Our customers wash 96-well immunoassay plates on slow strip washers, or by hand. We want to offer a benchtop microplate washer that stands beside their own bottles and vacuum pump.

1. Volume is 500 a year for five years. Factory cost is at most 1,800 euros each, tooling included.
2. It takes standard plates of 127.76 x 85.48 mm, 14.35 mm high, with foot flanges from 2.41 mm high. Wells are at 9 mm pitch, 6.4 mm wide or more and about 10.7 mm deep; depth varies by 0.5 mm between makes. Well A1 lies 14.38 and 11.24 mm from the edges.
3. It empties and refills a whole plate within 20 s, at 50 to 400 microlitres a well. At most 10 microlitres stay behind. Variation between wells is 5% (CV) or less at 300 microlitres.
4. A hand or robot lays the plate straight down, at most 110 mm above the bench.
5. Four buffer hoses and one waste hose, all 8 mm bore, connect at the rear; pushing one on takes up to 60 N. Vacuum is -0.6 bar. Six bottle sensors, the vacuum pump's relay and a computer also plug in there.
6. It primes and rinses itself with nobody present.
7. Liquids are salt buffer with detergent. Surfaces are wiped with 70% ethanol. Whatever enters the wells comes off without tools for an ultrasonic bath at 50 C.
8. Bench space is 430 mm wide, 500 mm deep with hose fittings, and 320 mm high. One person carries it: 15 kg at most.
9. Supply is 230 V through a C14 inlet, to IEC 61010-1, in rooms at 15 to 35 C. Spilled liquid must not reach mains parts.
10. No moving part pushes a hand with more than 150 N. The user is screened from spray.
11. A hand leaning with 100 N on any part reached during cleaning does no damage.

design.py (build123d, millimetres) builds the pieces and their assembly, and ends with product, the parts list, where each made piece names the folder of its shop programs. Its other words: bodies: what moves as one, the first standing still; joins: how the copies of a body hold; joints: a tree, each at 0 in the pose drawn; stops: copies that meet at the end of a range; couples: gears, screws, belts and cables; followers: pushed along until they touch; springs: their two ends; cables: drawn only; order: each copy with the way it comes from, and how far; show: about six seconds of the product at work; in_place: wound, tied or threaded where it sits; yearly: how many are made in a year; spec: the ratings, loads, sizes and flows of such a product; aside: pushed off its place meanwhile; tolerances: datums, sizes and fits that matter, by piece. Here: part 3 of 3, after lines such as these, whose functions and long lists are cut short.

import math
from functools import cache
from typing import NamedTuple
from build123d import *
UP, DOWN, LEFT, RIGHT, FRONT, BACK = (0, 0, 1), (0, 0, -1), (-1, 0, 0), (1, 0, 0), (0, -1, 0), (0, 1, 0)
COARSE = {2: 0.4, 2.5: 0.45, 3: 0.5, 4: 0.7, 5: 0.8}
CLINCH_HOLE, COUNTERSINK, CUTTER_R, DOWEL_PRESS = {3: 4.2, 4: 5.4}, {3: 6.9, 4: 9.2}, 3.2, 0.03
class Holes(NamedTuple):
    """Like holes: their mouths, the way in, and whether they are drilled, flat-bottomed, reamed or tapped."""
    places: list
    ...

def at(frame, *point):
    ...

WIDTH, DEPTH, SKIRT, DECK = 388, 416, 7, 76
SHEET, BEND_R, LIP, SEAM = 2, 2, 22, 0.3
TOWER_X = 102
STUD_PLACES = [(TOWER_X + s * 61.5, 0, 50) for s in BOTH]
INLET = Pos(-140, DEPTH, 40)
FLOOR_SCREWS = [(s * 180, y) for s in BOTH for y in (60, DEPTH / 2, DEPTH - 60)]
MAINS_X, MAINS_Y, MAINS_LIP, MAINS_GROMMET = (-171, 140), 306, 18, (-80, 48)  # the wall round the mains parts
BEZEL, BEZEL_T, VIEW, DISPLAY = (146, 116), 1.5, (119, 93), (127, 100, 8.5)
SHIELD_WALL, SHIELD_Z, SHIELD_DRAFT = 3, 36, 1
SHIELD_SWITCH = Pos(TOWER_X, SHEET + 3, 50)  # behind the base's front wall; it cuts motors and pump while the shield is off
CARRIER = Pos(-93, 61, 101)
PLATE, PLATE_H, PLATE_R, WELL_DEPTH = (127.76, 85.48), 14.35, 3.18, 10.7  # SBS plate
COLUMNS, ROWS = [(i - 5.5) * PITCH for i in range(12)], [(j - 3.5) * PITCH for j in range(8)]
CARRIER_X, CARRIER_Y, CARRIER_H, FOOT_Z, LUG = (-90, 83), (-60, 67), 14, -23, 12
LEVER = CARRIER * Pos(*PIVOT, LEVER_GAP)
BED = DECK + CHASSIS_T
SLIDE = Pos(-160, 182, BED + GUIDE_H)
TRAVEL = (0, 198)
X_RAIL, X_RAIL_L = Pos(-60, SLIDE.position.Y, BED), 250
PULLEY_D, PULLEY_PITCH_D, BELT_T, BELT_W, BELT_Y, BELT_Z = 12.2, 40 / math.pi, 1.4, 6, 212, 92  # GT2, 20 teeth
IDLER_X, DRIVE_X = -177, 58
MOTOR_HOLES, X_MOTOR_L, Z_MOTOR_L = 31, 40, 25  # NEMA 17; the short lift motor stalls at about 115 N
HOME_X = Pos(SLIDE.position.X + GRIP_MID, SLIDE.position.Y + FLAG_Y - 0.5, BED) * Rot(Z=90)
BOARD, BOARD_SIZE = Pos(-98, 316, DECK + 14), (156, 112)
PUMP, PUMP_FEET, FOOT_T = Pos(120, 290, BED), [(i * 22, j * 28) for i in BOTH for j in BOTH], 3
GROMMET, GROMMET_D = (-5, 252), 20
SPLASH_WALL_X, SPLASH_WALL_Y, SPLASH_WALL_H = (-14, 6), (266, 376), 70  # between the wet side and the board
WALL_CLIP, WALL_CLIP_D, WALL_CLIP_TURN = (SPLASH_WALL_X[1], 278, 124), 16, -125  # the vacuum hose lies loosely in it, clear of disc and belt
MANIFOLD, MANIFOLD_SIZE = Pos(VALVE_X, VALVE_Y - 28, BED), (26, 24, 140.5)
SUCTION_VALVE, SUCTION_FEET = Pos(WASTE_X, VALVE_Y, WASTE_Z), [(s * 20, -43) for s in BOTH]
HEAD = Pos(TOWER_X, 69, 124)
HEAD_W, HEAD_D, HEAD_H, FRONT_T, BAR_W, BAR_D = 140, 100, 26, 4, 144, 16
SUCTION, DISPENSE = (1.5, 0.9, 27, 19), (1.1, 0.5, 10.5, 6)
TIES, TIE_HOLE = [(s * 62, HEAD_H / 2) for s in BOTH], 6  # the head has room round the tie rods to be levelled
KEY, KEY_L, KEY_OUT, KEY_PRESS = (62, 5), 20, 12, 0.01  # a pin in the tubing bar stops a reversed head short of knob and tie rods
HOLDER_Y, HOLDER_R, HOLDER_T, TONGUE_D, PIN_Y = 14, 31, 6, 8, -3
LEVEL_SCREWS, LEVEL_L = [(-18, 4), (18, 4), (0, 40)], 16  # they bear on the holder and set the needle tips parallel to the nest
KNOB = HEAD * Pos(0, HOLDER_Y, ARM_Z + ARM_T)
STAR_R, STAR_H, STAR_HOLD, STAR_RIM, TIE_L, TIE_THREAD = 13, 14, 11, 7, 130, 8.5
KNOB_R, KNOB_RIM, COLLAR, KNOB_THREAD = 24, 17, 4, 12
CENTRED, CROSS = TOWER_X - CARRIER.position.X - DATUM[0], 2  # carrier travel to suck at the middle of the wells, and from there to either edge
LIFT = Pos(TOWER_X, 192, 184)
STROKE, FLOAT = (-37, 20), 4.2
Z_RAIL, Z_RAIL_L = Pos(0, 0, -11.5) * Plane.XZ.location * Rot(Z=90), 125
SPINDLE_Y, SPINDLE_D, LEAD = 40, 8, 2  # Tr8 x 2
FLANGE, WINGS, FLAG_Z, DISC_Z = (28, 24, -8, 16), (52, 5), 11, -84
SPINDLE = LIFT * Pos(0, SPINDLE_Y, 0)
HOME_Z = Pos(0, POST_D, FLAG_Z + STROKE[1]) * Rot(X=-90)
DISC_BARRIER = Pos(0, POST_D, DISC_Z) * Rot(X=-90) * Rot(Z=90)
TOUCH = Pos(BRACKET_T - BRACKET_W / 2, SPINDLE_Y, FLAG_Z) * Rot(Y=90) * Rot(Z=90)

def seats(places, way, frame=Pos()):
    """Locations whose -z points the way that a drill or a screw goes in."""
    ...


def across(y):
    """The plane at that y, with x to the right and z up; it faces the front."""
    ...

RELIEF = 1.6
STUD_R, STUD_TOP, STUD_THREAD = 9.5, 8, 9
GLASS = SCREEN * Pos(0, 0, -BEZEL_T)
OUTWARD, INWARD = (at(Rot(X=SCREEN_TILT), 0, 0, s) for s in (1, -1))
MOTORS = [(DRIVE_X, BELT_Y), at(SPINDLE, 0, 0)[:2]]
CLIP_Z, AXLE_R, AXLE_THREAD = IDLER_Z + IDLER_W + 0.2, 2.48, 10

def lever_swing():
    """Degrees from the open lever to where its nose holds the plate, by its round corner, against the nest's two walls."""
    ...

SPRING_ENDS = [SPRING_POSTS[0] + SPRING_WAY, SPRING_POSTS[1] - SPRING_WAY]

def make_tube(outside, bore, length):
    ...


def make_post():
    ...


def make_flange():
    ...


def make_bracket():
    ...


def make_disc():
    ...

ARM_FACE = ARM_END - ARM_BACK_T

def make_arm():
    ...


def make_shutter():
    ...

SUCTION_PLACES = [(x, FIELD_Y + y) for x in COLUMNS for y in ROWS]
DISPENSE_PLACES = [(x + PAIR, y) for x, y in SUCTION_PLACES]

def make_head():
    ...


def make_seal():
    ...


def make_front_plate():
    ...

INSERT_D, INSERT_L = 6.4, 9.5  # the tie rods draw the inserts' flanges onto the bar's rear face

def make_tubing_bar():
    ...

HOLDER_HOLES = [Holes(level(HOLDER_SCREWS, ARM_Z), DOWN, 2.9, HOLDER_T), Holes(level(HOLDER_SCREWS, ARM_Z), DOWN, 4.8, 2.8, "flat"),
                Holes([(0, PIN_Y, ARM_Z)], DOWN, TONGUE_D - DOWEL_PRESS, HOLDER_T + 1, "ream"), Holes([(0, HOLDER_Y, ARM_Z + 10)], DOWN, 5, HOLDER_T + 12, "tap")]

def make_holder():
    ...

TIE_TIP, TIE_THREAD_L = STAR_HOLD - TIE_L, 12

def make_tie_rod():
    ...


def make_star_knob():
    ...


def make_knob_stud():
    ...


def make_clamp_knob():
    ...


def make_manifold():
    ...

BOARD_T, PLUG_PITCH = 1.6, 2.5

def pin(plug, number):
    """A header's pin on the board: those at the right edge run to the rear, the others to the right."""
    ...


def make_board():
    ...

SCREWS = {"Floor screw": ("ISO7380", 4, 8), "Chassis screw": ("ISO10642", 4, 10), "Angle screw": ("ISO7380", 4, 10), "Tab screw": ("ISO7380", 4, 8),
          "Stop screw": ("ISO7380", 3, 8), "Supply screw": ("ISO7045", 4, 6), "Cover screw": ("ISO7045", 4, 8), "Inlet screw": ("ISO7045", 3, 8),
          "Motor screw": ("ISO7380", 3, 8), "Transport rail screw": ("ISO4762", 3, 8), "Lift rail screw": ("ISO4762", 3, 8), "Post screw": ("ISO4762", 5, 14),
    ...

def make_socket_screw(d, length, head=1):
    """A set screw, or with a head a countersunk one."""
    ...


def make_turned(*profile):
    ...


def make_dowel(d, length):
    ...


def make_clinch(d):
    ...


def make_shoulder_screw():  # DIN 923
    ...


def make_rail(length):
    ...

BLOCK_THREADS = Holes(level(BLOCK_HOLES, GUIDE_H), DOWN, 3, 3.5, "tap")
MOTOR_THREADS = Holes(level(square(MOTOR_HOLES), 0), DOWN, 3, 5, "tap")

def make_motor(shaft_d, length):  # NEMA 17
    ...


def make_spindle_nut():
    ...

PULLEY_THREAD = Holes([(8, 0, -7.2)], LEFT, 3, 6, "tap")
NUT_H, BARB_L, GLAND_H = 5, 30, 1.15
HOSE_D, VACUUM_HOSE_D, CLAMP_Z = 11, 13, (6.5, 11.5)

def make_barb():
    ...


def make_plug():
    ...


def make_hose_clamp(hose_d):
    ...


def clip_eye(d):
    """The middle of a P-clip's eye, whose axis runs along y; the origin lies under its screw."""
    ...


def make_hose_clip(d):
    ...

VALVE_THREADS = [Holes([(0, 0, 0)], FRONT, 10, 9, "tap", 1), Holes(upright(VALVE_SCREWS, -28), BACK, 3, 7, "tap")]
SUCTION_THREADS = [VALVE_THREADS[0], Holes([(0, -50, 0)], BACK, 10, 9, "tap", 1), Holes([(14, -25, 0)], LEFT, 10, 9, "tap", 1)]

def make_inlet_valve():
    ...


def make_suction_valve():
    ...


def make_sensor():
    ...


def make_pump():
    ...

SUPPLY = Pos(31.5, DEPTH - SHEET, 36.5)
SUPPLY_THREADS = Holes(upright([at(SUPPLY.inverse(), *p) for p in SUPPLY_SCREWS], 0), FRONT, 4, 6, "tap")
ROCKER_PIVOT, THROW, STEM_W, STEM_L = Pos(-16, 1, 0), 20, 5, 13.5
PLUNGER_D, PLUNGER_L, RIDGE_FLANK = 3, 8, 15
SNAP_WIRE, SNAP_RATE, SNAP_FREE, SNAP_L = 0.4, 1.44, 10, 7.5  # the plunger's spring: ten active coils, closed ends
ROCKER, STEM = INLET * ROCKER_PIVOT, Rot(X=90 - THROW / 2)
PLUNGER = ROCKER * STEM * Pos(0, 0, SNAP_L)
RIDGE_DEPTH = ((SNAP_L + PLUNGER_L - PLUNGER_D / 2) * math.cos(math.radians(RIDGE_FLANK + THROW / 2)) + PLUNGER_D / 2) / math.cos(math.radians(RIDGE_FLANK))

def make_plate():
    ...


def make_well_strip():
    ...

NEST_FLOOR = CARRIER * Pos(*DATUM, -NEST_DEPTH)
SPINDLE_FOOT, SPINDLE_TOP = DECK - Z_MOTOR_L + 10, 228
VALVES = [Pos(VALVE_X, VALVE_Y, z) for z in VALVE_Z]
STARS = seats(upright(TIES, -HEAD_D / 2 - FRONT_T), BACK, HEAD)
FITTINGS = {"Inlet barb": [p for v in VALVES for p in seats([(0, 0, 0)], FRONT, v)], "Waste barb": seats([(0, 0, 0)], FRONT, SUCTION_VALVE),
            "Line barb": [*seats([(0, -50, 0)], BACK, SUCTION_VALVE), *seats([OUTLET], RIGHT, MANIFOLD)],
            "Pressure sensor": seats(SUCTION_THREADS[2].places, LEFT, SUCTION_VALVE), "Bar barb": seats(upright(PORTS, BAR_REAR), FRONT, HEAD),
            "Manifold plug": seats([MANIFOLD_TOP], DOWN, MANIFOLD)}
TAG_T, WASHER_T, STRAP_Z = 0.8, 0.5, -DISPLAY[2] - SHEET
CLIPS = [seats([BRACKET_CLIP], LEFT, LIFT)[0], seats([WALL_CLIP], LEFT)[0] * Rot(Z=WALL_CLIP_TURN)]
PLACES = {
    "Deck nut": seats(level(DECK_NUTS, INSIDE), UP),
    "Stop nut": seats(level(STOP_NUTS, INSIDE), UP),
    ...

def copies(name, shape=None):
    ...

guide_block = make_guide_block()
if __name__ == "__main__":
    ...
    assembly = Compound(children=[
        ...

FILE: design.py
        NEST_FLOOR * make_plate(),  # Microplate-1
        *copies("Well strip", make_well_strip()),  # Well strip
        LIFT * make_post(),  # Lift post-1
        *copies("Post pin", make_dowel(4, 10)),  # Post pin
        LIFT * Z_RAIL * make_rail(Z_RAIL_L),  # Lift rail-1
        LIFT * Plane.XZ.location * Rot(Z=90) * guide_block,  # Lift block-1
        *copies("Lift pin", make_dowel(5, 20)),  # Lift pin
        Pos(*MOTORS[1], DECK) * make_motor(SPINDLE_D, Z_MOTOR_L),  # Lift motor-1
        Pos(*MOTORS[1], SPINDLE_FOOT) * make_dowel(SPINDLE_D, SPINDLE_TOP - SPINDLE_FOOT),  # Spindle-1
        SPINDLE * Pos(0, 0, DISC_Z) * make_disc(),  # Slotted disc-1
        *copies("Set screw", make_socket_screw(3, 5)),  # Set screw
        SPINDLE * make_flange(),  # Flange-1
        SPINDLE * Pos(0, 0, FLANGE[2]) * make_spindle_nut(),  # Spindle nut-1
        *copies("Nut screw"),  # Nut screw
        *copies("Lifting bar", make_shoulder_screw()),  # Lifting bar
        *copies("Flag pin", make_dowel(2, 12)),  # Flag pin
        LIFT * make_bracket(),  # Lifting bracket-1
        HEAD * make_arm(),  # Arm-1
        HEAD * across(ARM_FACE).location * make_shutter(),  # Shutter-1
        *copies("Levelling screw", make_socket_screw(4, LEVEL_L)),  # Levelling screw
        HEAD * make_tubing_bar(),  # Tubing bar-1
        *copies("Key pin", make_dowel(3, KEY_L)),  # Key pin
        *copies("Insert", make_turned((2.5, -INSERT_L), (INSERT_D / 2, -INSERT_L), (INSERT_D / 2, 0), (4, 0), (4, 1.1), (2.5, 1.1))),  # Insert
        HEAD * make_head(),  # Wash head-1
        *copies("Suction needle", make_tube(*SUCTION[:3])),  # Suction needle
        *copies("Dispense needle", make_tube(*DISPENSE[:3])),  # Dispense needle
        *copies("Seal", make_seal()),  # Seal
        HEAD * make_holder(),  # Head holder-1
        HEAD * Pos(0, PIN_Y, HEAD_H) * make_dowel(TONGUE_D, 16),  # Guide pin-1
        KNOB * make_knob_stud(),  # Knob stud-1
        KNOB * make_clamp_knob(),  # Clamp knob-1
        HEAD * across(-HEAD_D / 2).location * make_front_plate(),  # Front plate-1
        *copies("Tie rod", make_tie_rod()),  # Tie rod
        *copies("Star knob", make_star_knob()),  # Star knob
        MANIFOLD * make_manifold(),  # Inlet manifold-1
        *copies("Manifold plug", make_plug()),  # Manifold plug
        *copies("Inlet valve", make_inlet_valve()),  # Inlet valve
        *copies("Valve O-ring", Torus(4.25, 0.75)),  # Valve O-ring
        SUCTION_VALVE * make_suction_valve(),  # Suction valve-1
        *copies("Pressure sensor", make_sensor()),  # Pressure sensor
        *copies("Sealing ring", Torus(5.75, 0.75)),  # Sealing ring
        PUMP * make_pump(),  # Dispense pump-1
        *copies("Inlet barb", make_barb()),  # Inlet barb
        *copies("Waste barb", make_barb()),  # Waste barb
        *copies("Line barb", make_barb()),  # Line barb
        *copies("Bar barb", make_barb()),  # Bar barb
        *copies("Hose clamp", make_hose_clamp(HOSE_D)),  # Hose clamp
        *copies("Vacuum clamp", make_hose_clamp(VACUUM_HOSE_D)),  # Vacuum clamp
        CLIPS[0] * make_hose_clip(HOSE_D),  # Bracket clip-1
        CLIPS[1] * make_hose_clip(WALL_CLIP_D),  # Wall clip-1
        seats([WALL_CLIP], RIGHT, Pos(X=-SHEET))[0] * make_clinch(3),  # Clip nut-1
        *copies("Clip screw"),  # Clip screw

        BOARD * make_board(),  # Controller board-1
        *copies("Standoff", make_tube(CLINCH_HOLE[3], 3, 14)),  # Standoff
        *copies("Floor screw"),  # Floor screw
        *copies("Chassis screw"),  # Chassis screw
        *copies("Angle screw"),  # Angle screw
        *copies("Tab screw"),  # Tab screw
        *copies("Stop screw"),  # Stop screw
        *copies("Supply screw"),  # Supply screw
        *copies("Cover screw"),  # Cover screw
        *copies("Inlet screw"),  # Inlet screw
        *copies("Motor screw"),  # Motor screw
        *copies("Transport rail screw"),  # Transport rail screw
        *copies("Lift rail screw"),  # Lift rail screw
        *copies("Post screw"),  # Post screw
        *copies("Home barrier screw"),  # Home barrier screw
        *copies("Post barrier screw"),  # Post barrier screw
        *copies("Touch barrier screw"),  # Touch barrier screw
        *copies("Slide screw"),  # Slide screw
        *copies("Clamp screw"),  # Clamp screw
        *copies("Flag screw"),  # Flag screw
        *copies("Link screw"),  # Link screw
        *copies("Rod screw"),  # Rod screw
        *copies("Lever post"),  # Lever post
        *copies("Carrier post"),  # Carrier post
        *copies("Arm screw"),  # Arm screw
        *copies("Bar screw"),  # Bar screw
        *copies("Holder screw"),  # Holder screw
        *copies("Valve screw"),  # Valve screw
        *copies("Foot screw"),  # Foot screw
        *copies("Shutter screw"),  # Shutter screw
        *copies("Board screw"),  # Board screw
    ])


def each(*names):
    """All copies of these pieces; a name with a number is that copy alone."""
    return [c for n in names for c in ([n] if n[-1].isdigit() else [f"{n}-{i + 1}" for i in range(len(PLACES.get(n, [n])))])]


def joined(how, to, *names):
    return [[c, *each(to), how] for c in each(*names)]


def put(way, travel, *names):
    return {"put": each(*names), "from": way, "travel": travel}


def led(path, *names):
    return {"put": each(*names), "path": path}


def group(name, way, travel, *steps):
    return [{"group": name, "steps": list(steps)}, {"put": ["@" + name], "from": way, "travel": travel}]


def first(*names):
    return {"put": each(*names)}


def female(*groups):
    return [{"male": False, "d": g.d, "pitch": g.pitch, "from": p, "to": tuple(Vector(p) + Vector(g.way) * g.depth)} for g in groups for p in g.places if g.kind == "tap"]


def male(d, pitch, start, end):
    return [{"male": True, "d": d, "pitch": pitch, "from": (0, 0, start), "to": (0, 0, end)}]


def bought(name, material, finish, grams, **more):
    return {"bought": name, "material": material, "finish": finish, "grams": grams, **more}


SHEET_AL, BAR_AL, ANGLE_AL, POM, V2A, V4A = "aluminium 5052-H32", "aluminium 6061-T6", "aluminium 6063-T6", "acetal (POM)", "stainless steel 304", "stainless steel 316"
GREY, BLACK_AL, BLACK, STEEL = "#4b5258 paint", "#202226 anodised", "#1d1f22 plastic", "stainless steel"
MADE = {
    "Base": (SHEET_AL, GREY), "Floor": (SHEET_AL, GREY), "Glide strip": (V2A, STEEL), "Splash rail": (SHEET_AL, GREY),
    "Socket angle": (ANGLE_AL, GREY), "Cover angle": (ANGLE_AL, GREY), "Lever stop": (ANGLE_AL, GREY), "Stud": ("stainless steel 303", STEEL),
    "Prime tub": ("PP", BLACK), "Cover": ("PC-ABS V0", "#ebe7d3 plastic"), "Bezel": (V2A, "#27323c paint"), "Mist shield": ("PC", "clear"),
    "Chassis": (BAR_AL, BLACK_AL), "Idler axle": ("stainless steel 303", STEEL), "Slide": (BAR_AL, BLACK_AL), "Belt clamp": (V2A, STEEL), "Home flag": (V2A, STEEL),
    "Carrier": (BAR_AL, BLACK_AL), "Carrier rod": ("stainless steel 17-4PH", STEEL), "Link": (V2A, STEEL), "Glide pad": (POM, BLACK),
    "Centring lever": (POM, BLACK), "Lever spring": (V2A, STEEL), "Lift post": (BAR_AL, BLACK_AL), "Slotted disc": (BAR_AL, BLACK_AL), "Flange": (BAR_AL, BLACK_AL),
    "Lifting bracket": (V2A, STEEL), "Arm": (BAR_AL, BLACK_AL), "Tubing bar": ("PPS-GF40", BLACK), "Wash head": (POM, "#f0efe2 plastic"),
    "Suction needle": (V4A, STEEL), "Dispense needle": (V4A, STEEL), "Seal": ("silicone", "#d9d9d2 rubber"), "Head holder": (BAR_AL, BLACK_AL),
    "Knob stud": ("stainless steel 17-4PH", STEEL), "Clamp knob": ("PP", BLACK), "Front plate": (V4A, STEEL), "Tie rod": ("stainless steel 303", STEEL),
    "Star knob": ("PA6-GF30", BLACK), "Inlet manifold": ("PVC", BLACK), "Controller board": ("FR4", "green plastic"),
    "Mains wall": (SHEET_AL, "aluminium"), "Splash wall": (SHEET_AL, BLACK_AL), "Drip pan": ("PVC", "#4b5258 plastic"), "Display strap": (SHEET_AL, "aluminium"),
    "Shutter": (SHEET_AL, BLACK_AL),
}
PLANNED = {"Head holder": female(HOLDER_HOLES[3]), "Knob stud": male(5, 0.8, -RELIEF, -KNOB_THREAD),
           "Tie rod": male(5, 0.8, TIE_TIP + TIE_THREAD_L, TIE_TIP), "Stud": male(5, 0.8, -RELIEF, -STUD_THREAD), "Idler axle": male(4, 0.7, -RELIEF, -AXLE_THREAD)}
STANDARD = {"Stud nut": "ISO4032 M5", "Lip nut": "CLINCH M4", "Stop nut": "CLINCH M3", "Inlet nut": "CLINCH M3", "Clip nut": "CLINCH M3", "Foot": "FOOT 20x5",
            "Earth stud": "STUD M4x12", "Earth nut": "ISO10511 M4", "Idler nut": "ISO10511 M4", "Spring nut": "ISO10511 M2", "Idler clip": "DIN6799 4", "End pin": "ISO2338 4x14",
            "Rod washer": "ISO7089 M4", "Lift pin": "ISO2338 5x20", "Set screw": "ISO4026 M3x5", "Post pin": "ISO2338 4x10", "Key pin": f"ISO2338 3x{KEY_L}",
            "Guide pin": "ISO2338 8x16", "Standoff": "STANDOFF M3x14", "Levelling screw": f"ISO4026 M4x{LEVEL_L}",
            "Deck stud": "STUD M4x12", "Unit stud": "STUD M4x15", "Wall nut": "ISO10511 M4", "Unit nut": "ISO10511 M4", "Display nut": "ISO10511 M3",
            **{name: f"{standard} M{d}x{length}" for name, (standard, d, length) in SCREWS.items()}}
X_GUIDE, Z_GUIDE = (f"miniature linear guide size 12, {length} long" for length in (X_RAIL_L, Z_RAIL_L))
X_MOTOR, Z_MOTOR = "stepper motor NEMA 17, 24 V 8 W, 0.35 Nm", "stepper motor NEMA 17 with Tr8x2 spindle, 24 V 4 W, 0.1 Nm"
MAINS = f"IEC C14 mains inlet with fuse T2A and switch, 230 V 10 A, operating force 4 N (snap action {SNAP_RATE} N/mm, free length {SNAP_FREE})"
WARE = "96-well strip plate, SBS"
UNITS = {
    "Touchscreen": bought("5.7 inch touch display with front gasket, serial, 5 V 2.5 W", "glass", "#343a44 plastic", 190),
    **{name: bought("magnetic switch with cased magnet, normally open, closes within 10 mm, opens by 25 mm", "PA6", BLACK, grams)
       for name, grams in (("Shield switch", 5), ("Shield magnet", 1))},
    "Socket": bought("two-pole panel socket M6x0.75 for a level sensor", "brass", "nickel", 4, threads=male(6, 0.75, 0, -8)),
    "Pump socket": bought("two-pole panel socket M8x1 for the vacuum pump's relay", "brass", "nickel", 6, threads=male(8, 1, 0, -8)),
    "USB socket": bought("USB-C panel socket M10x1 with 5k1 pull-downs on CC1 and CC2", "brass", "nickel", 8, threads=male(10, 1, 0, -8)),
    "Bezel stud": bought("weld stud ISO 13918 PT M3x16", V2A, STEEL, 1, threads=male(3, 0.5, 1.5, 16)), "Display spacer": bought("spacer 3.2 x 7 x 5", "PA6", "white plastic", 0.2),
    "Deck nut": bought("blind self-clinching nut M4", STEEL, STEEL, 1.6, threads=female(Holes([(0, 0, -0.9)], UP, 4, 8, "tap"))),
    "Earth washer": bought("serrated lock washer DIN 6798 A4.3", STEEL, STEEL, 0.1), "Wall grommet": bought("cable grommet 20 x 14 for 2 mm sheet", "rubber", "black rubber", 2),
    "Power supply": bought("enclosed power supply 230 V to 24 V 100 W", "aluminium", "aluminium", 650, threads=female(SUPPLY_THREADS)),
    "Mains inlet": bought(MAINS, "PA6", BLACK, 35), "Mains switch": bought(MAINS, "PA6", BLACK, 2), "Switch plunger": bought(MAINS, POM, "white plastic", 0.07),
    "Switch spring": bought(MAINS, "spring steel", STEEL, 0.1),
    "Earth terminal": bought("ring terminal M4", "copper", "tin", 0.4), "Grommet": bought("cable grommet 20 x 14", "rubber", "black rubber", 3),
    "Transport rail": bought(X_GUIDE, STEEL, STEEL, 160), "Transport block": bought(X_GUIDE, STEEL, STEEL, 54, threads=female(BLOCK_THREADS)),
    "Lift rail": bought(Z_GUIDE, STEEL, STEEL, 80), "Lift block": bought(Z_GUIDE, STEEL, STEEL, 54, threads=female(BLOCK_THREADS)),
    "Transport motor": bought(X_MOTOR, "steel", "blackened steel", 270, threads=female(MOTOR_THREADS)), "Motor shaft": bought(X_MOTOR, "steel", STEEL, 10),
    "Lift motor": bought(Z_MOTOR, "steel", "blackened steel", 160, threads=female(MOTOR_THREADS)),
    "Spindle": bought(Z_MOTOR, STEEL, STEEL, 55, threads=male(SPINDLE_D, LEAD, 55, SPINDLE_TOP - SPINDLE_FOOT)),
    "Spindle nut": bought("flanged spindle nut Tr8x2", "brass", "brass", 11, threads=female(Holes([(0, 0, 10)], DOWN, SPINDLE_D, 15, "tap", LEAD))),
    "Flag pin": bought("spring pin ISO 8752 2x12", STEEL, STEEL, 0.2),
    "Insert": bought("flanged knurled insert M5 x 9.5", STEEL, STEEL, 1.2, threads=female(Holes([(0, 0, 0)], DOWN, 5, INSERT_L, "tap"))),
    "Sealing ring": bought("ORING 10x1.5", "rubber EPDM", "black rubber", 0.1), "Valve O-ring": bought("ORING 7x1.5", "rubber EPDM", "black rubber", 0.1),
    **{name: bought(f"one-ear hose clamp for {d} mm hose", STEEL, STEEL, 1) for name, d in (("Hose clamp", HOSE_D), ("Vacuum clamp", VACUUM_HOSE_D))},
    **{name: bought(f"P-clip {d} mm for M3, vinyl-dipped", STEEL, BLACK, 3) for name, d in (("Bracket clip", HOSE_D), ("Wall clip", WALL_CLIP_D))},
    "Drive pulley": bought("toothed pulley GT2, 20 teeth, bore 5", "aluminium", "aluminium", 6, threads=female(PULLEY_THREAD)),
    "Idler": bought("idler pulley GT2 on ball bearings, bore 5", "aluminium", "aluminium", 5),
    "Belt": bought("toothed belt GT2 6 x 510", "rubber", "black rubber", 5),
    "Barrier": bought("fork light barrier 5 V 0.1 W, gap 3.1", "PC", BLACK, 1),
    **dict.fromkeys(("Lever pivot", "Lifting bar"), bought("shoulder screw DIN 923 M3x5", STEEL, STEEL, 1, threads=male(3, 0.5, 0, -4.5))),
    "Microplate": bought(WARE, "PS", "white plastic", 22, prop=True), "Well strip": bought(WARE, "PS", "clear", 2.5, prop=True),
    "Manifold plug": bought("sealing plug M10x1", "PP", "grey plastic", 2, threads=male(10, 1, 0, -8)),
    "Inlet valve": bought("solenoid valve 2/2, normally closed, 24 V 5 W, orifice 6", "PP", BLACK, 110, threads=female(*VALVE_THREADS)),
    "Suction valve": bought("solenoid valve 2/2 for vacuum, normally closed, 24 V 8 W, orifice 6", "PP", BLACK, 180, threads=female(*SUCTION_THREADS)),
    "Pressure sensor": bought("pressure sensor -1 to 0 bar, 5 V 0.05 W, M10x1", "stainless steel 316", STEEL, 30, threads=male(10, 1, 0, -8)),
    "Dispense pump": bought("gear pump 24 V 30 W, 1.8 l/min, with speed input, tacho and 0.8 bar bypass", "PP", BLACK, 550),
    **{name: bought("hose barb M10x1 for 8 mm hose", "PP", "#55575a plastic", 2, threads=male(10, 1, 0, -8)) for name in ("Inlet barb", "Waste barb", "Line barb", "Bar barb")},
}

BELT_RATIO, SPINDLE_RATIO = math.pi * PULLEY_PITCH_D / 360, -LEAD / 360
CLEAR, SUCK = 12, round(at(NEST_FLOOR, 0, 0, PLATE_H - WELL_DEPTH + 0.25)[2] - at(HEAD, 0, 0, -SUCTION[3])[2], 2)  # the head's heights over the plate and in its wells
TIE_TURNS, KNOB_TURNS = TIE_THREAD / COARSE[5], (KNOB_THREAD - 2) / COARSE[5]
SHIELD_OFF, STARS_OUT = {"shield": 220}, {"left star": 360 * TIE_TURNS, "right star": 360 * TIE_TURNS}


def joint(name, kind, on, place, axis, travel=None, **more):
    return {"name": name, "type": kind, "on": on, "moves": name, "at": at(place, 0, 0), "axis": axis, **({"range": travel} if travel else {}), **more}


def cable(d, finish, *stations):
    """Stations are (point, way) on the frame, or (point, way, body)."""
    return {"d": d, "finish": finish, "through": [[s[2] if len(s) > 2 else "frame", tuple(s[0]), s[1]] for s in stations]}


def leads(plug, cores, *stations, first_pin=1):
    """One wire for each core, side by side along the stations and down to its pin on the board."""
    wires = []
    for core, colour in zip(range(cores), ("red", "black", "blue", "yellow")):
        shift = (core - (cores - 1) / 2) * 1.5
        route = [(Vector(s[0]) + Vector(RIGHT if s[1][2] else Vector(s[1]).cross(Vector(UP))) * shift, *s[1:]) for s in stations]
        wires.append(cable(1.3, colour + " plastic", *route, (at(BOARD, *pin(plug, first_pin + core), BOARD_T), DOWN)))
    return wires


def hose(d, start, *stations, end, bodies=("frame", "frame")):
    """A silicone hose of 8 mm bore, pushed home on the barbs that stand at start and end."""
    over = [[(at(barb, 0, 0, z), tuple(Plane(barb).z_dir * way), body) for z in (NUT_H, BARB_L)[::way]] for barb, body, way in zip((start, end), bodies, (1, -1))]
    return cable(d, "#dfe6e8 rubber", *over[0], *stations, *over[1])


def through_clip(clip, d, way, body):
    return at(clip, *clip_eye(d)), tuple(Plane(clip).y_dir * way), body


def through_wall(x, z):
    return [((MAINS_GROMMET[0] + x, MAINS_Y + y, MAINS_GROMMET[1] + z), FRONT) for y in (8, -10)]


def through_grommet(x, y):
    return [((GROMMET[0] + x, GROMMET[1] + y, z), UP) for z in (DECK - 8, BED + 25)]


def tag(number, side):
    return at(PLACES["Earth terminal"][number - 1], side * 4.5, 0, TAG_T / 2)


EARTH_WIRE, OVER_WALL = (2.4, "#9cb52b plastic"), BED + SPLASH_WALL_H + 6
TERMINALS = [at(SUPPLY, -92, y, -5) for y in (-28, -38, -48, -72)]  # earth, neutral, live, 24 V
CABLES = [
    hose(VACUUM_HOSE_D, PLACES["Vacuum clamp"][2], ((70, 347, 148), (0, -0.5, 1)), ((110, 305, 200), (1, -0.7, 0)), end=PLACES["Vacuum clamp"][3]),
    hose(HOSE_D, PLACES["Hose clamp"][0], ((150, 256, 232), (-0.3, -1, 0)), through_clip(CLIPS[0], HOSE_D, -1, "arm"), ((133, 199, 146), (-0.4, -1, -1), "arm"),
         end=PLACES["Hose clamp"][1], bodies=("frame", "arm")),
    hose(VACUUM_HOSE_D, PLACES["Vacuum clamp"][0], ((48, 217, 150), (-1, 0.9, 0)), through_clip(CLIPS[1], WALL_CLIP_D, 1, "frame"),
         end=PLACES["Vacuum clamp"][1], bodies=("arm", "frame")),
    *(cable(2.4, colour + " plastic", (at(INLET, 14, -28, z), FRONT), ((-105, y, 50), RIGHT), (end, DOWN))
      for colour, z, y, end in (("blue", 7, 374, TERMINALS[1]), ("brown", -7, 366, TERMINALS[2]))),
    cable(*EARTH_WIRE, (at(INLET, 20, -28, 0), FRONT), ((-106, 380, 42), RIGHT), (tag(1, -1), BACK)),
    cable(*EARTH_WIRE, (tag(2, 1), FRONT), ((-74, 392, 44), RIGHT), (TERMINALS[0], DOWN)),
    cable(*EARTH_WIRE, (tag(3, -1), FRONT), ((-125, 395, 16), LEFT), ((-145, 382, 13), FRONT), (tag(5, -1), RIGHT)),
    cable(*EARTH_WIRE, (tag(4, 1), FRONT), ((-86, 385, 26), FRONT), *through_wall(-3, -2), ((-78, 262, 62), (0.5, -1, 0.7)), (tag(6, -1), RIGHT)),
    *leads("supply", 2, (TERMINALS[3], UP), ((-72, 332, 50), (-1, -1, 0)), *through_wall(2, 2), ((-45, 270, 50), RIGHT), *through_grommet(0, 3)),
    *(w for plug, (x, y), z, lane in zip(("transport motor", "lift motor"), MOTORS, (DECK + 6 - X_MOTOR_L, DECK + 6 - Z_MOTOR_L), (-3, 0))
      for w in leads(plug, 4, ((x, y + 27, z), BACK), ((x - 25, y + 42, z), LEFT), *through_grommet(0, lane))),
    *leads("pump", 4, (at(PUMP, -55, 0, 27), LEFT), ((48, 298, 135), UP), ((5, 310, OVER_WALL), LEFT)),
    *leads("suction valve", 2, (at(SUCTION_VALVE, 0, -42, 42), FRONT), ((5, 332, OVER_WALL), LEFT)),
    *(w for i, v in enumerate(VALVES)
      for w in leads(f"inlet valve {i + 1}", 2, (at(v, -45, -14, 0), LEFT), ((70, 360, OVER_WALL + 3 * i), LEFT), ((0, 352, OVER_WALL + 3 * i), LEFT))),
    *leads("pressure", 3, (at(SUCTION_VALVE, 42, -25, 0), RIGHT), ((70, 345, 100), LEFT), ((5, 342, OVER_WALL), LEFT)),
    *leads("vacuum pump", 2, (at(PLACES["Pump socket"][0], 0, 0, -10), FRONT), ((-125, 350, 130), FRONT)),
    *leads("usb", 3, (at(PLACES["USB socket"][0], 0, 0, -10), FRONT), ((-140, 365, 135), FRONT)),
    *leads("display", 4, (at(GLASS, -50, 18, -DISPLAY[2]), DOWN), ((42, 312, 185), DOWN), ((-10, 322, 164), LEFT)),
    *leads("lift home", 3, (at(LIFT * HOME_Z, -12.25, 0, 1.2), UP), ((68, 208, 238), LEFT), ((42, 232, 200), DOWN), ((0, 240, 150), LEFT)),
    *leads("disc", 3, (at(LIFT * DISC_BARRIER, 0, 3.15, 1.2), LEFT), ((70, 235, 112), LEFT), ((0, 245, 125), LEFT)),
    *leads("touch", 3, (at(LIFT * TOUCH, 0, 3.15, 1.2), UP, "arm"), ((50, 240, 215), LEFT), ((30, 250, 170), DOWN), ((-10, 250, 145), LEFT)),
    *leads("transport home", 3, (at(HOME_X, 12.25, 0, 1.2), UP), ((-125, 256, 116), RIGHT)),
    *leads("shield switch", 2, (at(SHIELD_SWITCH, 0, 3, 0), BACK), ((-5, 150, 45), BACK), *through_grommet(0, -5), ((-60, 252, 100), LEFT)),
    *(w for i, s in enumerate(PLACES["Socket"])
      for w in leads("level sockets", 2, (at(s, 0, 0, -10), FRONT), ((s.position.X - 25, 385, 112 + 2 * i), LEFT), first_pin=11 - 2 * i)),
]
NEEDLE_TIPS = [at(HEAD, *places[0], 0.5 - n[3]) for places, n in ((SUCTION_PLACES, SUCTION), (DISPENSE_PLACES, DISPENSE))]
SEALS = [[seal, "Front plate-1"] for seal in each("Seal")[:2]]

product = {
    "name": "Benchtop microplate washer",
    "yearly": 500,
    "pieces": {**{name: {"folder": name.lower().replace(" ", "_"), "material": material, "finish": finish, **({"threads": PLANNED[name]} if name in PLANNED else {})}
                  for name, (material, finish) in MADE.items()},
               **{name: {"bought": size, **({"finish": STEEL} if size.startswith("ISO") else {})} for name, size in STANDARD.items()}, **UNITS},
    "bodies": {
        "frame": ["Base-1"],
        "pulley": each("Motor shaft", "Drive pulley", "Set screw-1"),
        "idler": ["Idler-1"],
        "carrier": each("Carrier", "Transport block", "Slide", "Slide screw", "Belt clamp", "Clamp screw", "Home flag", "Flag screw", "Carrier rod", "Rod washer",
                        "Rod screw", "Link", "Link screw", "Glide pad", "Lever pivot", "Carrier post", "Spring nut-1"),
        "lever": each("Centring lever", "Lever post", "Spring nut-2"),
        "plate": each("Microplate", "Well strip"),
        "spindle": each("Spindle", "Slotted disc", "Set screw-2"),
        "flange": each("Flange", "Spindle nut", "Nut screw", "Lifting bar", "Flag pin"),
        "arm": each("Arm", "Lift block", "Lifting bracket", "Barrier-4", "Touch barrier screw", "Arm screw", "Tubing bar", "Bar screw", "Insert", "Bar barb",
                    "Sealing ring-9", "Sealing ring-10", "Hose clamp-2", "Vacuum clamp-1", "Key pin", "Levelling screw", "Shutter", "Shutter screw", "Bracket clip", "Clip screw-1"),
        "head": each("Wash head", "Suction needle", "Dispense needle", "Seal", "Head holder", "Holder screw", "Guide pin"),
        "clamp knob": each("Clamp knob", "Knob stud"),
        "front plate": ["Front plate-1"],
        "left star": ["Star knob-1", "Tie rod-1"],
        "right star": ["Star knob-2", "Tie rod-2"],
        "shield": ["Mist shield-1", "Shield magnet-1"],
        "switch": each("Mains switch", "Switch spring"),
        "plunger": ["Switch plunger-1"],
    },
    "joins": [
        *joined("press", "Base", "Deck nut", "Stop nut", "Lip nut", "Inlet nut", "Deck stud", "Earth stud-1", "Earth stud-2"), *joined("press", "Floor", "Earth stud-3"),
        *joined("glue", "Base", "Glide strip", "Splash rail", "Drip pan", "Shield switch"), *joined("glue", "Mist shield", "Shield magnet"), *joined("glue", "Floor", "Foot"), *joined("rests", "Base", "Prime tub"), *joined("weld", "Bezel", "Bezel stud"),
        *joined("press", "Chassis", "End pin", "Post pin", "Unit stud", "Standoff", "Earth stud-4"), *joined("press", "Carrier", "Glide pad"), *joined("press", "Lift post", "Lift pin"),
        *joined("press", "Flange", "Flag pin"), *joined("press", "Tubing bar", "Insert", "Key pin"), *joined("press", "Head holder", "Guide pin"),
        *joined("press", "Splash wall", "Clip nut"), *joined("press", "Wash head", "Suction needle", "Dispense needle"), *joined("overmould", "Knob stud", "Clamp knob"),
        *joined("overmould", "Tie rod-1", "Star knob-1"), *joined("overmould", "Tie rod-2", "Star knob-2"),
        # thread locker on the screws that shake or turn
        *joined("glue", "Arm", "Levelling screw"), *joined("glue", "Slide", "Clamp screw"), *joined("glue", "Flange", "Nut screw", "Lifting bar"), *joined("glue", "Carrier", "Lever pivot"),
        *joined("glue", "Drive pulley", "Set screw-1"), *joined("glue", "Slotted disc", "Set screw-2"), *joined("glue", "Carrier rod", "Rod screw"),
        *joined("glue", "Transport motor", *each("Motor screw")[:4]), *joined("glue", "Lift motor", *each("Motor screw")[4:]),
    ],
    "joints": [
        joint("pulley", "hinge", "frame", Pos(DRIVE_X, BELT_Y, BELT_Z), UP, [t / BELT_RATIO for t in TRAVEL], after={"spindle": CLEAR / SPINDLE_RATIO}),
        joint("idler", "hinge", "frame", Pos(IDLER_X, BELT_Y, BELT_Z), UP),
        joint("carrier", "slide", "frame", SLIDE, RIGHT, TRAVEL),
        joint("lever", "hinge", "carrier", LEVER, UP, (0, lever_swing())),  # to the clamped plate; over an empty nest it swings on to LEVER_END
        joint("plate", "slide", "carrier", NEST_FLOOR, UP, (0, 130), loose=True),
        joint("spindle", "hinge", "frame", SPINDLE, UP, [z / SPINDLE_RATIO for z in STROKE[::-1]]),
        joint("flange", "slide", "frame", SPINDLE, UP, STROKE),
        joint("arm", "slide", "flange", LIFT * Pos(0, -8, 0), UP, (0, FLOAT), holds_by="load"),
        joint("shield", "slide", "frame", Pos(STUD_PLACES[0]), UP, (0, SHIELD_OFF["shield"]), loose=True),
        *(joint(name, "screw", "arm", place, FRONT, (0, 360 * TIE_TURNS), pitch=COARSE[5], comes_out=True, after=SHIELD_OFF) for name, place in zip(STARS_OUT, STARS)),
        joint("front plate", "slide", "head", HEAD * Pos(0, -HEAD_D / 2, HEAD_H / 2), FRONT, (0, 20), comes_out=True, after={**SHIELD_OFF, **STARS_OUT}),
        joint("clamp knob", "screw", "head", KNOB, UP, (0, 360 * KNOB_TURNS), pitch=COARSE[5], comes_out=True, after=SHIELD_OFF),
        joint("head", "slide", "arm", KNOB, FRONT, (0, 100), comes_out=True, after={**SHIELD_OFF, **STARS_OUT, "clamp knob": 360}, holds_by=["Knob stud-1", "Arm-1"]),
        joint("switch", "hinge", "frame", ROCKER, RIGHT, (0, THROW), holds_by=["Switch plunger-1", "Mains inlet-1"]),
        joint("plunger", "slide", "switch", PLUNGER, tuple(-Plane(PLUNGER).z_dir), (0, SNAP_L + PLUNGER_L - RIDGE_DEPTH)),
    ],
    "stops": [*({"joint": "carrier", "at": t, "between": ["Slide-1", pin]} for t, pin in zip(TRAVEL, each("End pin"))),
              *({"joint": "flange", "at": z, "between": ["Lift block-1", pin]} for z, pin in zip(STROKE, each("Lift pin"))),
              *({"joint": "arm", "at": z, "between": ["Lifting bracket-1", "Lifting bar-1"]} for z in (0, FLOAT)),
              *({"joint": "switch", "at": a, "between": ["Mains switch-1", "Mains inlet-1"]} for a in (0, THROW)),
              {"joint": "lever", "at": lever_swing(), "between": ["Centring lever-1", "Microplate-1"]}],
    "couples": [{"follows": "idler", "drive": "pulley", "between": ["Idler-1", "Drive pulley-1"], "belt": "Belt-1"},
                {"follows": "carrier", "drive": "pulley", "ratio": BELT_RATIO, "between": ["Belt clamp-1", "Drive pulley-1"], "belt": "Belt-1"},
                {"follows": "flange", "drive": "spindle", "ratio": SPINDLE_RATIO, "between": ["Spindle nut-1", "Spindle-1"]}],
    "followers": [{"joint": "lever", "between": ["Centring lever-1", "Lever stop-1"], "toward": 1},
                  {"joint": "plunger", "between": ["Switch plunger-1", "Mains inlet-1"], "toward": -1}],
    "springs": [{"copy": "Lever spring-1", "from": ["carrier", SPRING_ENDS[0]], "to": ["lever", SPRING_ENDS[1]]},
                {"copy": "Switch spring-1", "from": ["switch", at(ROCKER, 0, 0)], "to": ["plunger", at(PLUNGER, 0, 0)]}],
    "cables": CABLES,
    "order": [
        first("Base"),
        put(DOWN, 80, "Deck nut"), led([(0, 0, -20), (30, 0, 0), (0, 0, -60)], "Stop nut"),
        *(led([(0, 0, 5), (-30 * math.copysign(1, x), 0, 0), (0, 0, -20)], nut) for nut, (x, _) in zip(each("Lip nut"), FLOOR_SCREWS)),
        led([(0, -10, 0), (0, 0, -70)], "Inlet nut-1"), led([(0, -10, 0), (0, 0, -70)], "Inlet nut-2"),
        put(BACK, 20, "Earth stud-1", "Earth stud-2"), put(UP, 20, "Deck stud"), put(DOWN, 80, "Drip pan"),
        *(led([(0, -15, 0), (0, 0, -60)], part) for part in (*each("Earth washer")[:2], *each("Earth terminal")[:4], "Earth nut-1", "Earth nut-2")),
        put(FRONT, 20, "Stud"), led([(0, 12, 0), (0, 0, -60)], "Stud nut", "Shield switch"),
        put(BACK, 40, "Mains inlet", "Mains switch", "Switch spring", "Switch plunger"), put(BACK, 20, "Inlet screw"),
        put(UP, 20, "Glide strip", "Splash rail", "Lever stop", "Socket angle", "Cover angle", "Prime tub"),
        put(UP, 30, "Stop screw", "Angle screw"), put(BACK, 20, "Socket", "Pump socket", "USB socket"),
        *group("mains wall", DOWN, 80, first("Mains wall"), put(FRONT, 10, "Wall grommet")), put(DOWN, 80, "Wall nut"),
        *group("mechanism", UP, 60,
               first("Chassis"), put(DOWN, 30, "Unit stud", "Standoff"), put(UP, 30, "End pin", "Post pin", "Idler axle", "Grommet", "Dispense pump", "Earth stud-4"),
               put(DOWN, 30, "Idler nut", "Earth washer-4"), put(DOWN, 30, "Earth terminal-6"), put(DOWN, 30, "Earth nut-4"),
               put(UP, 90, "Transport rail", "Transport block"), put(UP, 90, "Hose clamp-1", "Vacuum clamp-4", *each("Transport rail screw")[2:]),
               {**put(UP, 90, *each("Transport rail screw")[:2]), "aside": {"Transport block-1": (60, 0, 0)}},
               put(DOWN, 60, "Transport motor", "Motor shaft"), put(DOWN, 170, "Lift motor", "Spindle"), put(UP, 160, "Motor screw"),
               put(UP, 150, "Drive pulley", "Idler", "Slotted disc"), put(RIGHT, 12, "Set screw"), put(LEFT, 20, "Idler clip"),
               {"put": ["Belt-1"], "in_place": "wound"},
               put(UP, 150, "Slide"), put(UP, 150, "Slide screw"), put(UP, 150, "Belt clamp"), led([(0, 9, 0), (0, 10, 0)], "Clamp screw"),
               put(UP, 150, "Barrier-1"), put(UP, 150, "Home barrier screw", "Home flag"), put(UP, 150, "Flag screw"),
               *group("flange", UP, 70, first("Flange"), put(DOWN, 20, "Spindle nut"), put(DOWN, 20, "Nut screw"), put(LEFT, 20, "Flag pin-1"), put(FRONT, 20, "Flag pin-2")),
               *group("post", FRONT, 90, first("Lift post"), put(FRONT, 20, "Lift rail", "Lift block"), put(FRONT, 20, *each("Lift rail screw")[:2]),
                      {**put(FRONT, 20, *each("Lift rail screw")[2:]), "aside": {"Lift block-1": (0, 0, -48)}}, put(FRONT, 20, "Lift pin"),
                      put(BACK, 20, "Barrier-2", "Barrier-3"), put(BACK, 20, "Post barrier screw")),
               put(DOWN, 60, "Post screw"),
               *group("bracket", UP, 80, first("Lifting bracket"), put(UP, 20, "Barrier-4"), put(RIGHT, 20, "Touch barrier screw", "Bracket clip"), put(RIGHT, 20, "Clip screw-1")),
               put(LEFT, 30, "Lifting bar-1"), put(RIGHT, 30, "Lifting bar-2"),
               *group("arm", FRONT, 60, first("Tubing bar"), put(FRONT, 20, "Key pin"), put(BACK, 20, "Insert", "Sealing ring-9", "Sealing ring-10"), put(BACK, 20, "Bar barb"),
                      put(BACK, 30, "Hose clamp-2", "Vacuum clamp-1"), put(UP, 20, "Arm"), put(DOWN, 40, "Bar screw"), put(UP, 20, "Levelling screw")),
               led([(0, -20, 0), (0, 0, 70)], *each("Arm screw")[::2]), put(FRONT, 130, *each("Arm screw")[1::2]),
               put(UP, 90, "Shutter"), led([(0, -10, 0), (0, 0, 70)], "Shutter screw-1", "Shutter screw-3"), put(FRONT, 130, "Shutter screw-2"),
               *group("inlet valves", UP, 160, first("Inlet manifold"), put(UP, 20, "Sealing ring-11"), put(UP, 20, "Manifold plug"), put(BACK, 10, "Valve O-ring"),
                      put(LEFT, 10, "Sealing ring-7"), put(LEFT, 20, "Line barb-2"), put(LEFT, 30, "Vacuum clamp-3"), put(BACK, 20, "Inlet valve"), put(FRONT, 40, "Valve screw"),
                      put(BACK, 20, *each("Sealing ring")[:4]), put(BACK, 20, "Inlet barb")),
               *group("suction valve", UP, 160, first("Suction valve"), put(BACK, 10, "Sealing ring-5"), put(FRONT, 10, "Sealing ring-6"), put(RIGHT, 10, "Sealing ring-8"),
                      put(BACK, 20, "Waste barb"), put(FRONT, 20, "Line barb-1"), put(FRONT, 30, "Vacuum clamp-2"), put(RIGHT, 20, "Pressure sensor")),
               put(DOWN, 60, "Foot screw"),
               *group("splash wall", UP, 160, first("Splash wall"), put(LEFT, 20, "Clip nut"), put(RIGHT, 20, "Wall clip"), put(RIGHT, 20, "Clip screw-2")),
               put(UP, 160, "Unit nut"), put(UP, 160, "Controller board"), put(UP, 160, "Board screw")),
        put(UP, 170, "Chassis screw"),
        put(DOWN, 70, "Power supply"), put(BACK, 40, "Supply screw"),
        *group("floor", DOWN, 20, first("Floor"), put(DOWN, 20, "Earth stud-3"), put(UP, 20, "Earth washer-3"), put(UP, 20, "Earth terminal-5"), put(UP, 20, "Earth nut-3")),
        put(DOWN, 20, "Floor screw", "Foot"),
        *group("carrier", FRONT, 180,
               first("Carrier"), put(UP, 20, "Centring lever"), put(UP, 20, "Lever pivot", "Lever post", "Carrier post"), put(LEFT, 20, "Lever spring"),
               put(DOWN, 20, "Spring nut", "Glide pad"), put(BACK, 130, "Carrier rod"), put(FRONT, 10, "Rod washer"), put(FRONT, 30, "Rod screw")),
        put(UP, 150, "Link"), put(UP, 150, "Link screw"),
        *group("cover", UP, 170, first("Cover"), *group("bezel", OUTWARD, 40, first("Bezel"), put(INWARD, 20, "Bezel stud")),
               *(led([tuple(Vector(INWARD) * 20), (0, 0, -200)], part) for part in ("Touchscreen", "Display spacer", "Display strap", "Display nut"))),
        put(BACK, 30, "Cover screw"), put(UP, 220, "Tab screw"),
        *group("head", FRONT, 130,
               first("Wash head"), put(DOWN, 30, "Suction needle", "Dispense needle"), put(FRONT, 10, "Seal-1", "Seal-2"), put(BACK, 10, "Seal-3", "Seal-4"),
               put(UP, 20, "Head holder"), put(UP, 30, "Holder screw", "Guide pin")),
        *group("clamp knob", UP, 40, first("Knob stud"), put(UP, 30, "Clamp knob")),
        put(FRONT, 30, "Front plate"),
        *group("left star", FRONT, 140, first("Tie rod-1"), put(FRONT, 20, "Star knob-1")),
        *group("right star", FRONT, 140, first("Tie rod-2"), put(FRONT, 20, "Star knob-2")),
        put(UP, 200, "Microplate", "Well strip"),
        *group("shield", UP, 260, first("Mist shield"), put(BACK, 20, "Shield magnet")),
    ],
    "show": [{"move": {"spindle": CLEAR / SPINDLE_RATIO}, "seconds": 0.5}, {"move": {"pulley": (CENTRED - CROSS) / BELT_RATIO}, "seconds": 1.5},
             {"move": {"spindle": SUCK / SPINDLE_RATIO}, "seconds": 0.8}, {"move": {"pulley": (CENTRED + CROSS) / BELT_RATIO}, "seconds": 0.5},
             {"move": {"spindle": CLEAR / SPINDLE_RATIO}, "seconds": 0.8}, {"move": {"pulley": 0}, "seconds": 1.3},
             {"move": {"spindle": (STROKE[0] + 0.2) / SPINDLE_RATIO}, "seconds": 1}],
    "tolerances": {"Wash head": {"features": [  # the needles' press fit: one drill makes all holes of a kind, and the first and last columns are gauged
        {"at": (x, y, 2), "size": "H9"} for places in (SUCTION_PLACES, DISPENSE_PLACES) for x, y in (*places[:len(ROWS)], *places[-len(ROWS):])]}},
    "spec": {
        "size": [WIDTH, None, 288], "volts": 230, "watts": 100, "range_c": [15, 35],  # the body's size; the shield stands 3 mm out at the right
        "mates": [["Carrier-1", "SBS nest"], ["Microplate-1", "SBS plate"], ["Wash head-1", "pitch 9"]],
        "wetted": each("Wash head", "Suction needle-1", "Dispense needle-1", "Seal-1", "Front plate", "Tubing bar", "Prime tub", "Inlet manifold",
                       "Sealing ring-1", "Valve O-ring-1", "Inlet valve-1", "Suction valve", "Dispense pump", *FITTINGS),
        "meets": ["water", "ethanol"],

        "loads": [{"on": "Wash head-1", "newtons": 100, "way": DOWN, "at": at(HEAD, 0, 10 - HEAD_D / 2, HEAD_H)},
                  {"on": "Carrier-1", "newtons": 100, "way": LEFT, "at": at(CARRIER, CARRIER_X[1], CARRIER_Y[0] + 5, -5)},
                  {"on": "Inlet barb-4", "newtons": 60, "way": FRONT, "at": at(PLACES["Inlet barb"][3], 0, 0, BARB_L)}, {"in": "Wash head-1", "bar": 0.8}],
        "flows": [{"of": "water", "bar": 0.8, "in": at(PLACES["Bar barb"][1], 0, 0, BARB_L - 1), "out": NEEDLE_TIPS[1], "bore": DISPENSE[1]},
                  {"of": "water", "bar": -0.6, "in": NEEDLE_TIPS[0], "out": at(PLACES["Bar barb"][0], 0, 0, BARB_L - 1), "bore": SUCTION[1]}],
        "work": [{"drive": "pulley", "by": "motor", "out": "carrier", "travel": TRAVEL[1], "newtons": 10, "rated": 350},
                 {"drive": "spindle", "by": "motor", "out": "flange", "travel": STROKE[1] - STROKE[0], "newtons": 20, "rated": 100}],
        "acts": [
            {"act": "key press", "joint": "switch", "from": 0, "to": THROW, "grip": "Mains switch-1", "at": at(ROCKER, 0, 5.5, 6), "hold": "Base-1",
             "by": ["Switch spring-1", ["Switch plunger-1", "Mains inlet-1"]],
             "curve": [[0, 4.1], [5, 3.8], [8.3, 3.5], [10, 0.9], [11.7, -1.3], [19.5, -2], [THROW, 4]], "source": "worked"},
            {"act": "plate in nest", "joint": "plate", "from": 0, "to": 30, "grip": "Microplate-1", "at": at(NEST_FLOOR, 0, -PLATE[1] / 2 + 1.75, 10), "hold": "Carrier-1",
             "by": [], "curve": [[0, 0.5], [30, 0.5]], "source": "worked"},
            {"act": "lift", "joint": "shield", "from": 0, "to": SHIELD_OFF["shield"], "grip": "Mist shield-1", "at": (TOWER_X, -6.5, SHIELD_Z + 0.2), "hold": "Base-1",
             "by": [], "curve": [[0, 3.4], [SHIELD_OFF["shield"], 3.4]], "source": "worked"},
            {"act": "undo star screw", "joint": "left star", "from": 0, "to": 360 * TIE_TURNS, "grip": "Star knob-1", "at": at(STARS[0], 0, 0, 10), "hold": "Base-1",
             "by": [*SEALS, ["Tie rod-1", "Insert-1"]], "curve": [[0, 300], [30, 110], [400, 10], [360 * TIE_TURNS, 5]], "source": "worked"},
            {"act": "take off front plate", "joint": "front plate", "from": 0, "to": 20, "grip": "Front plate-1", "at": at(HEAD, 0, -HEAD_D / 2 - FRONT_T / 2, HEAD_H),
             "hold": "Wash head-1", "by": ["adhesion of the wet seals"], "curve": [[0, 2], [1, 1.1], [20, 1.1]], "source": "worked"},
            {"act": "loosen clamp knob", "joint": "clamp knob", "from": 0, "to": 360, "grip": "Clamp knob-1", "at": at(KNOB, 0, 0, KNOB_RIM + 2), "hold": "Arm-1",
             "by": [["Knob stud-1", "Arm-1"], ["Knob stud-1", "Head holder-1"]], "curve": [[0, 500], [20, 20], [360, 10]], "source": "worked"},
            {"act": "pull head off arm", "joint": "head", "from": 0, "to": 100, "grip": "Wash head-1", "at": at(HEAD, TIES[1][0], 6 - HEAD_D / 2, HEAD_H), "hold": "Arm-1",
             "by": [["Knob stud-1", "Arm-1"]], "curve": [[0, 2], [30, 1.5], [100, 1]], "source": "worked"},
        ],
    },
}
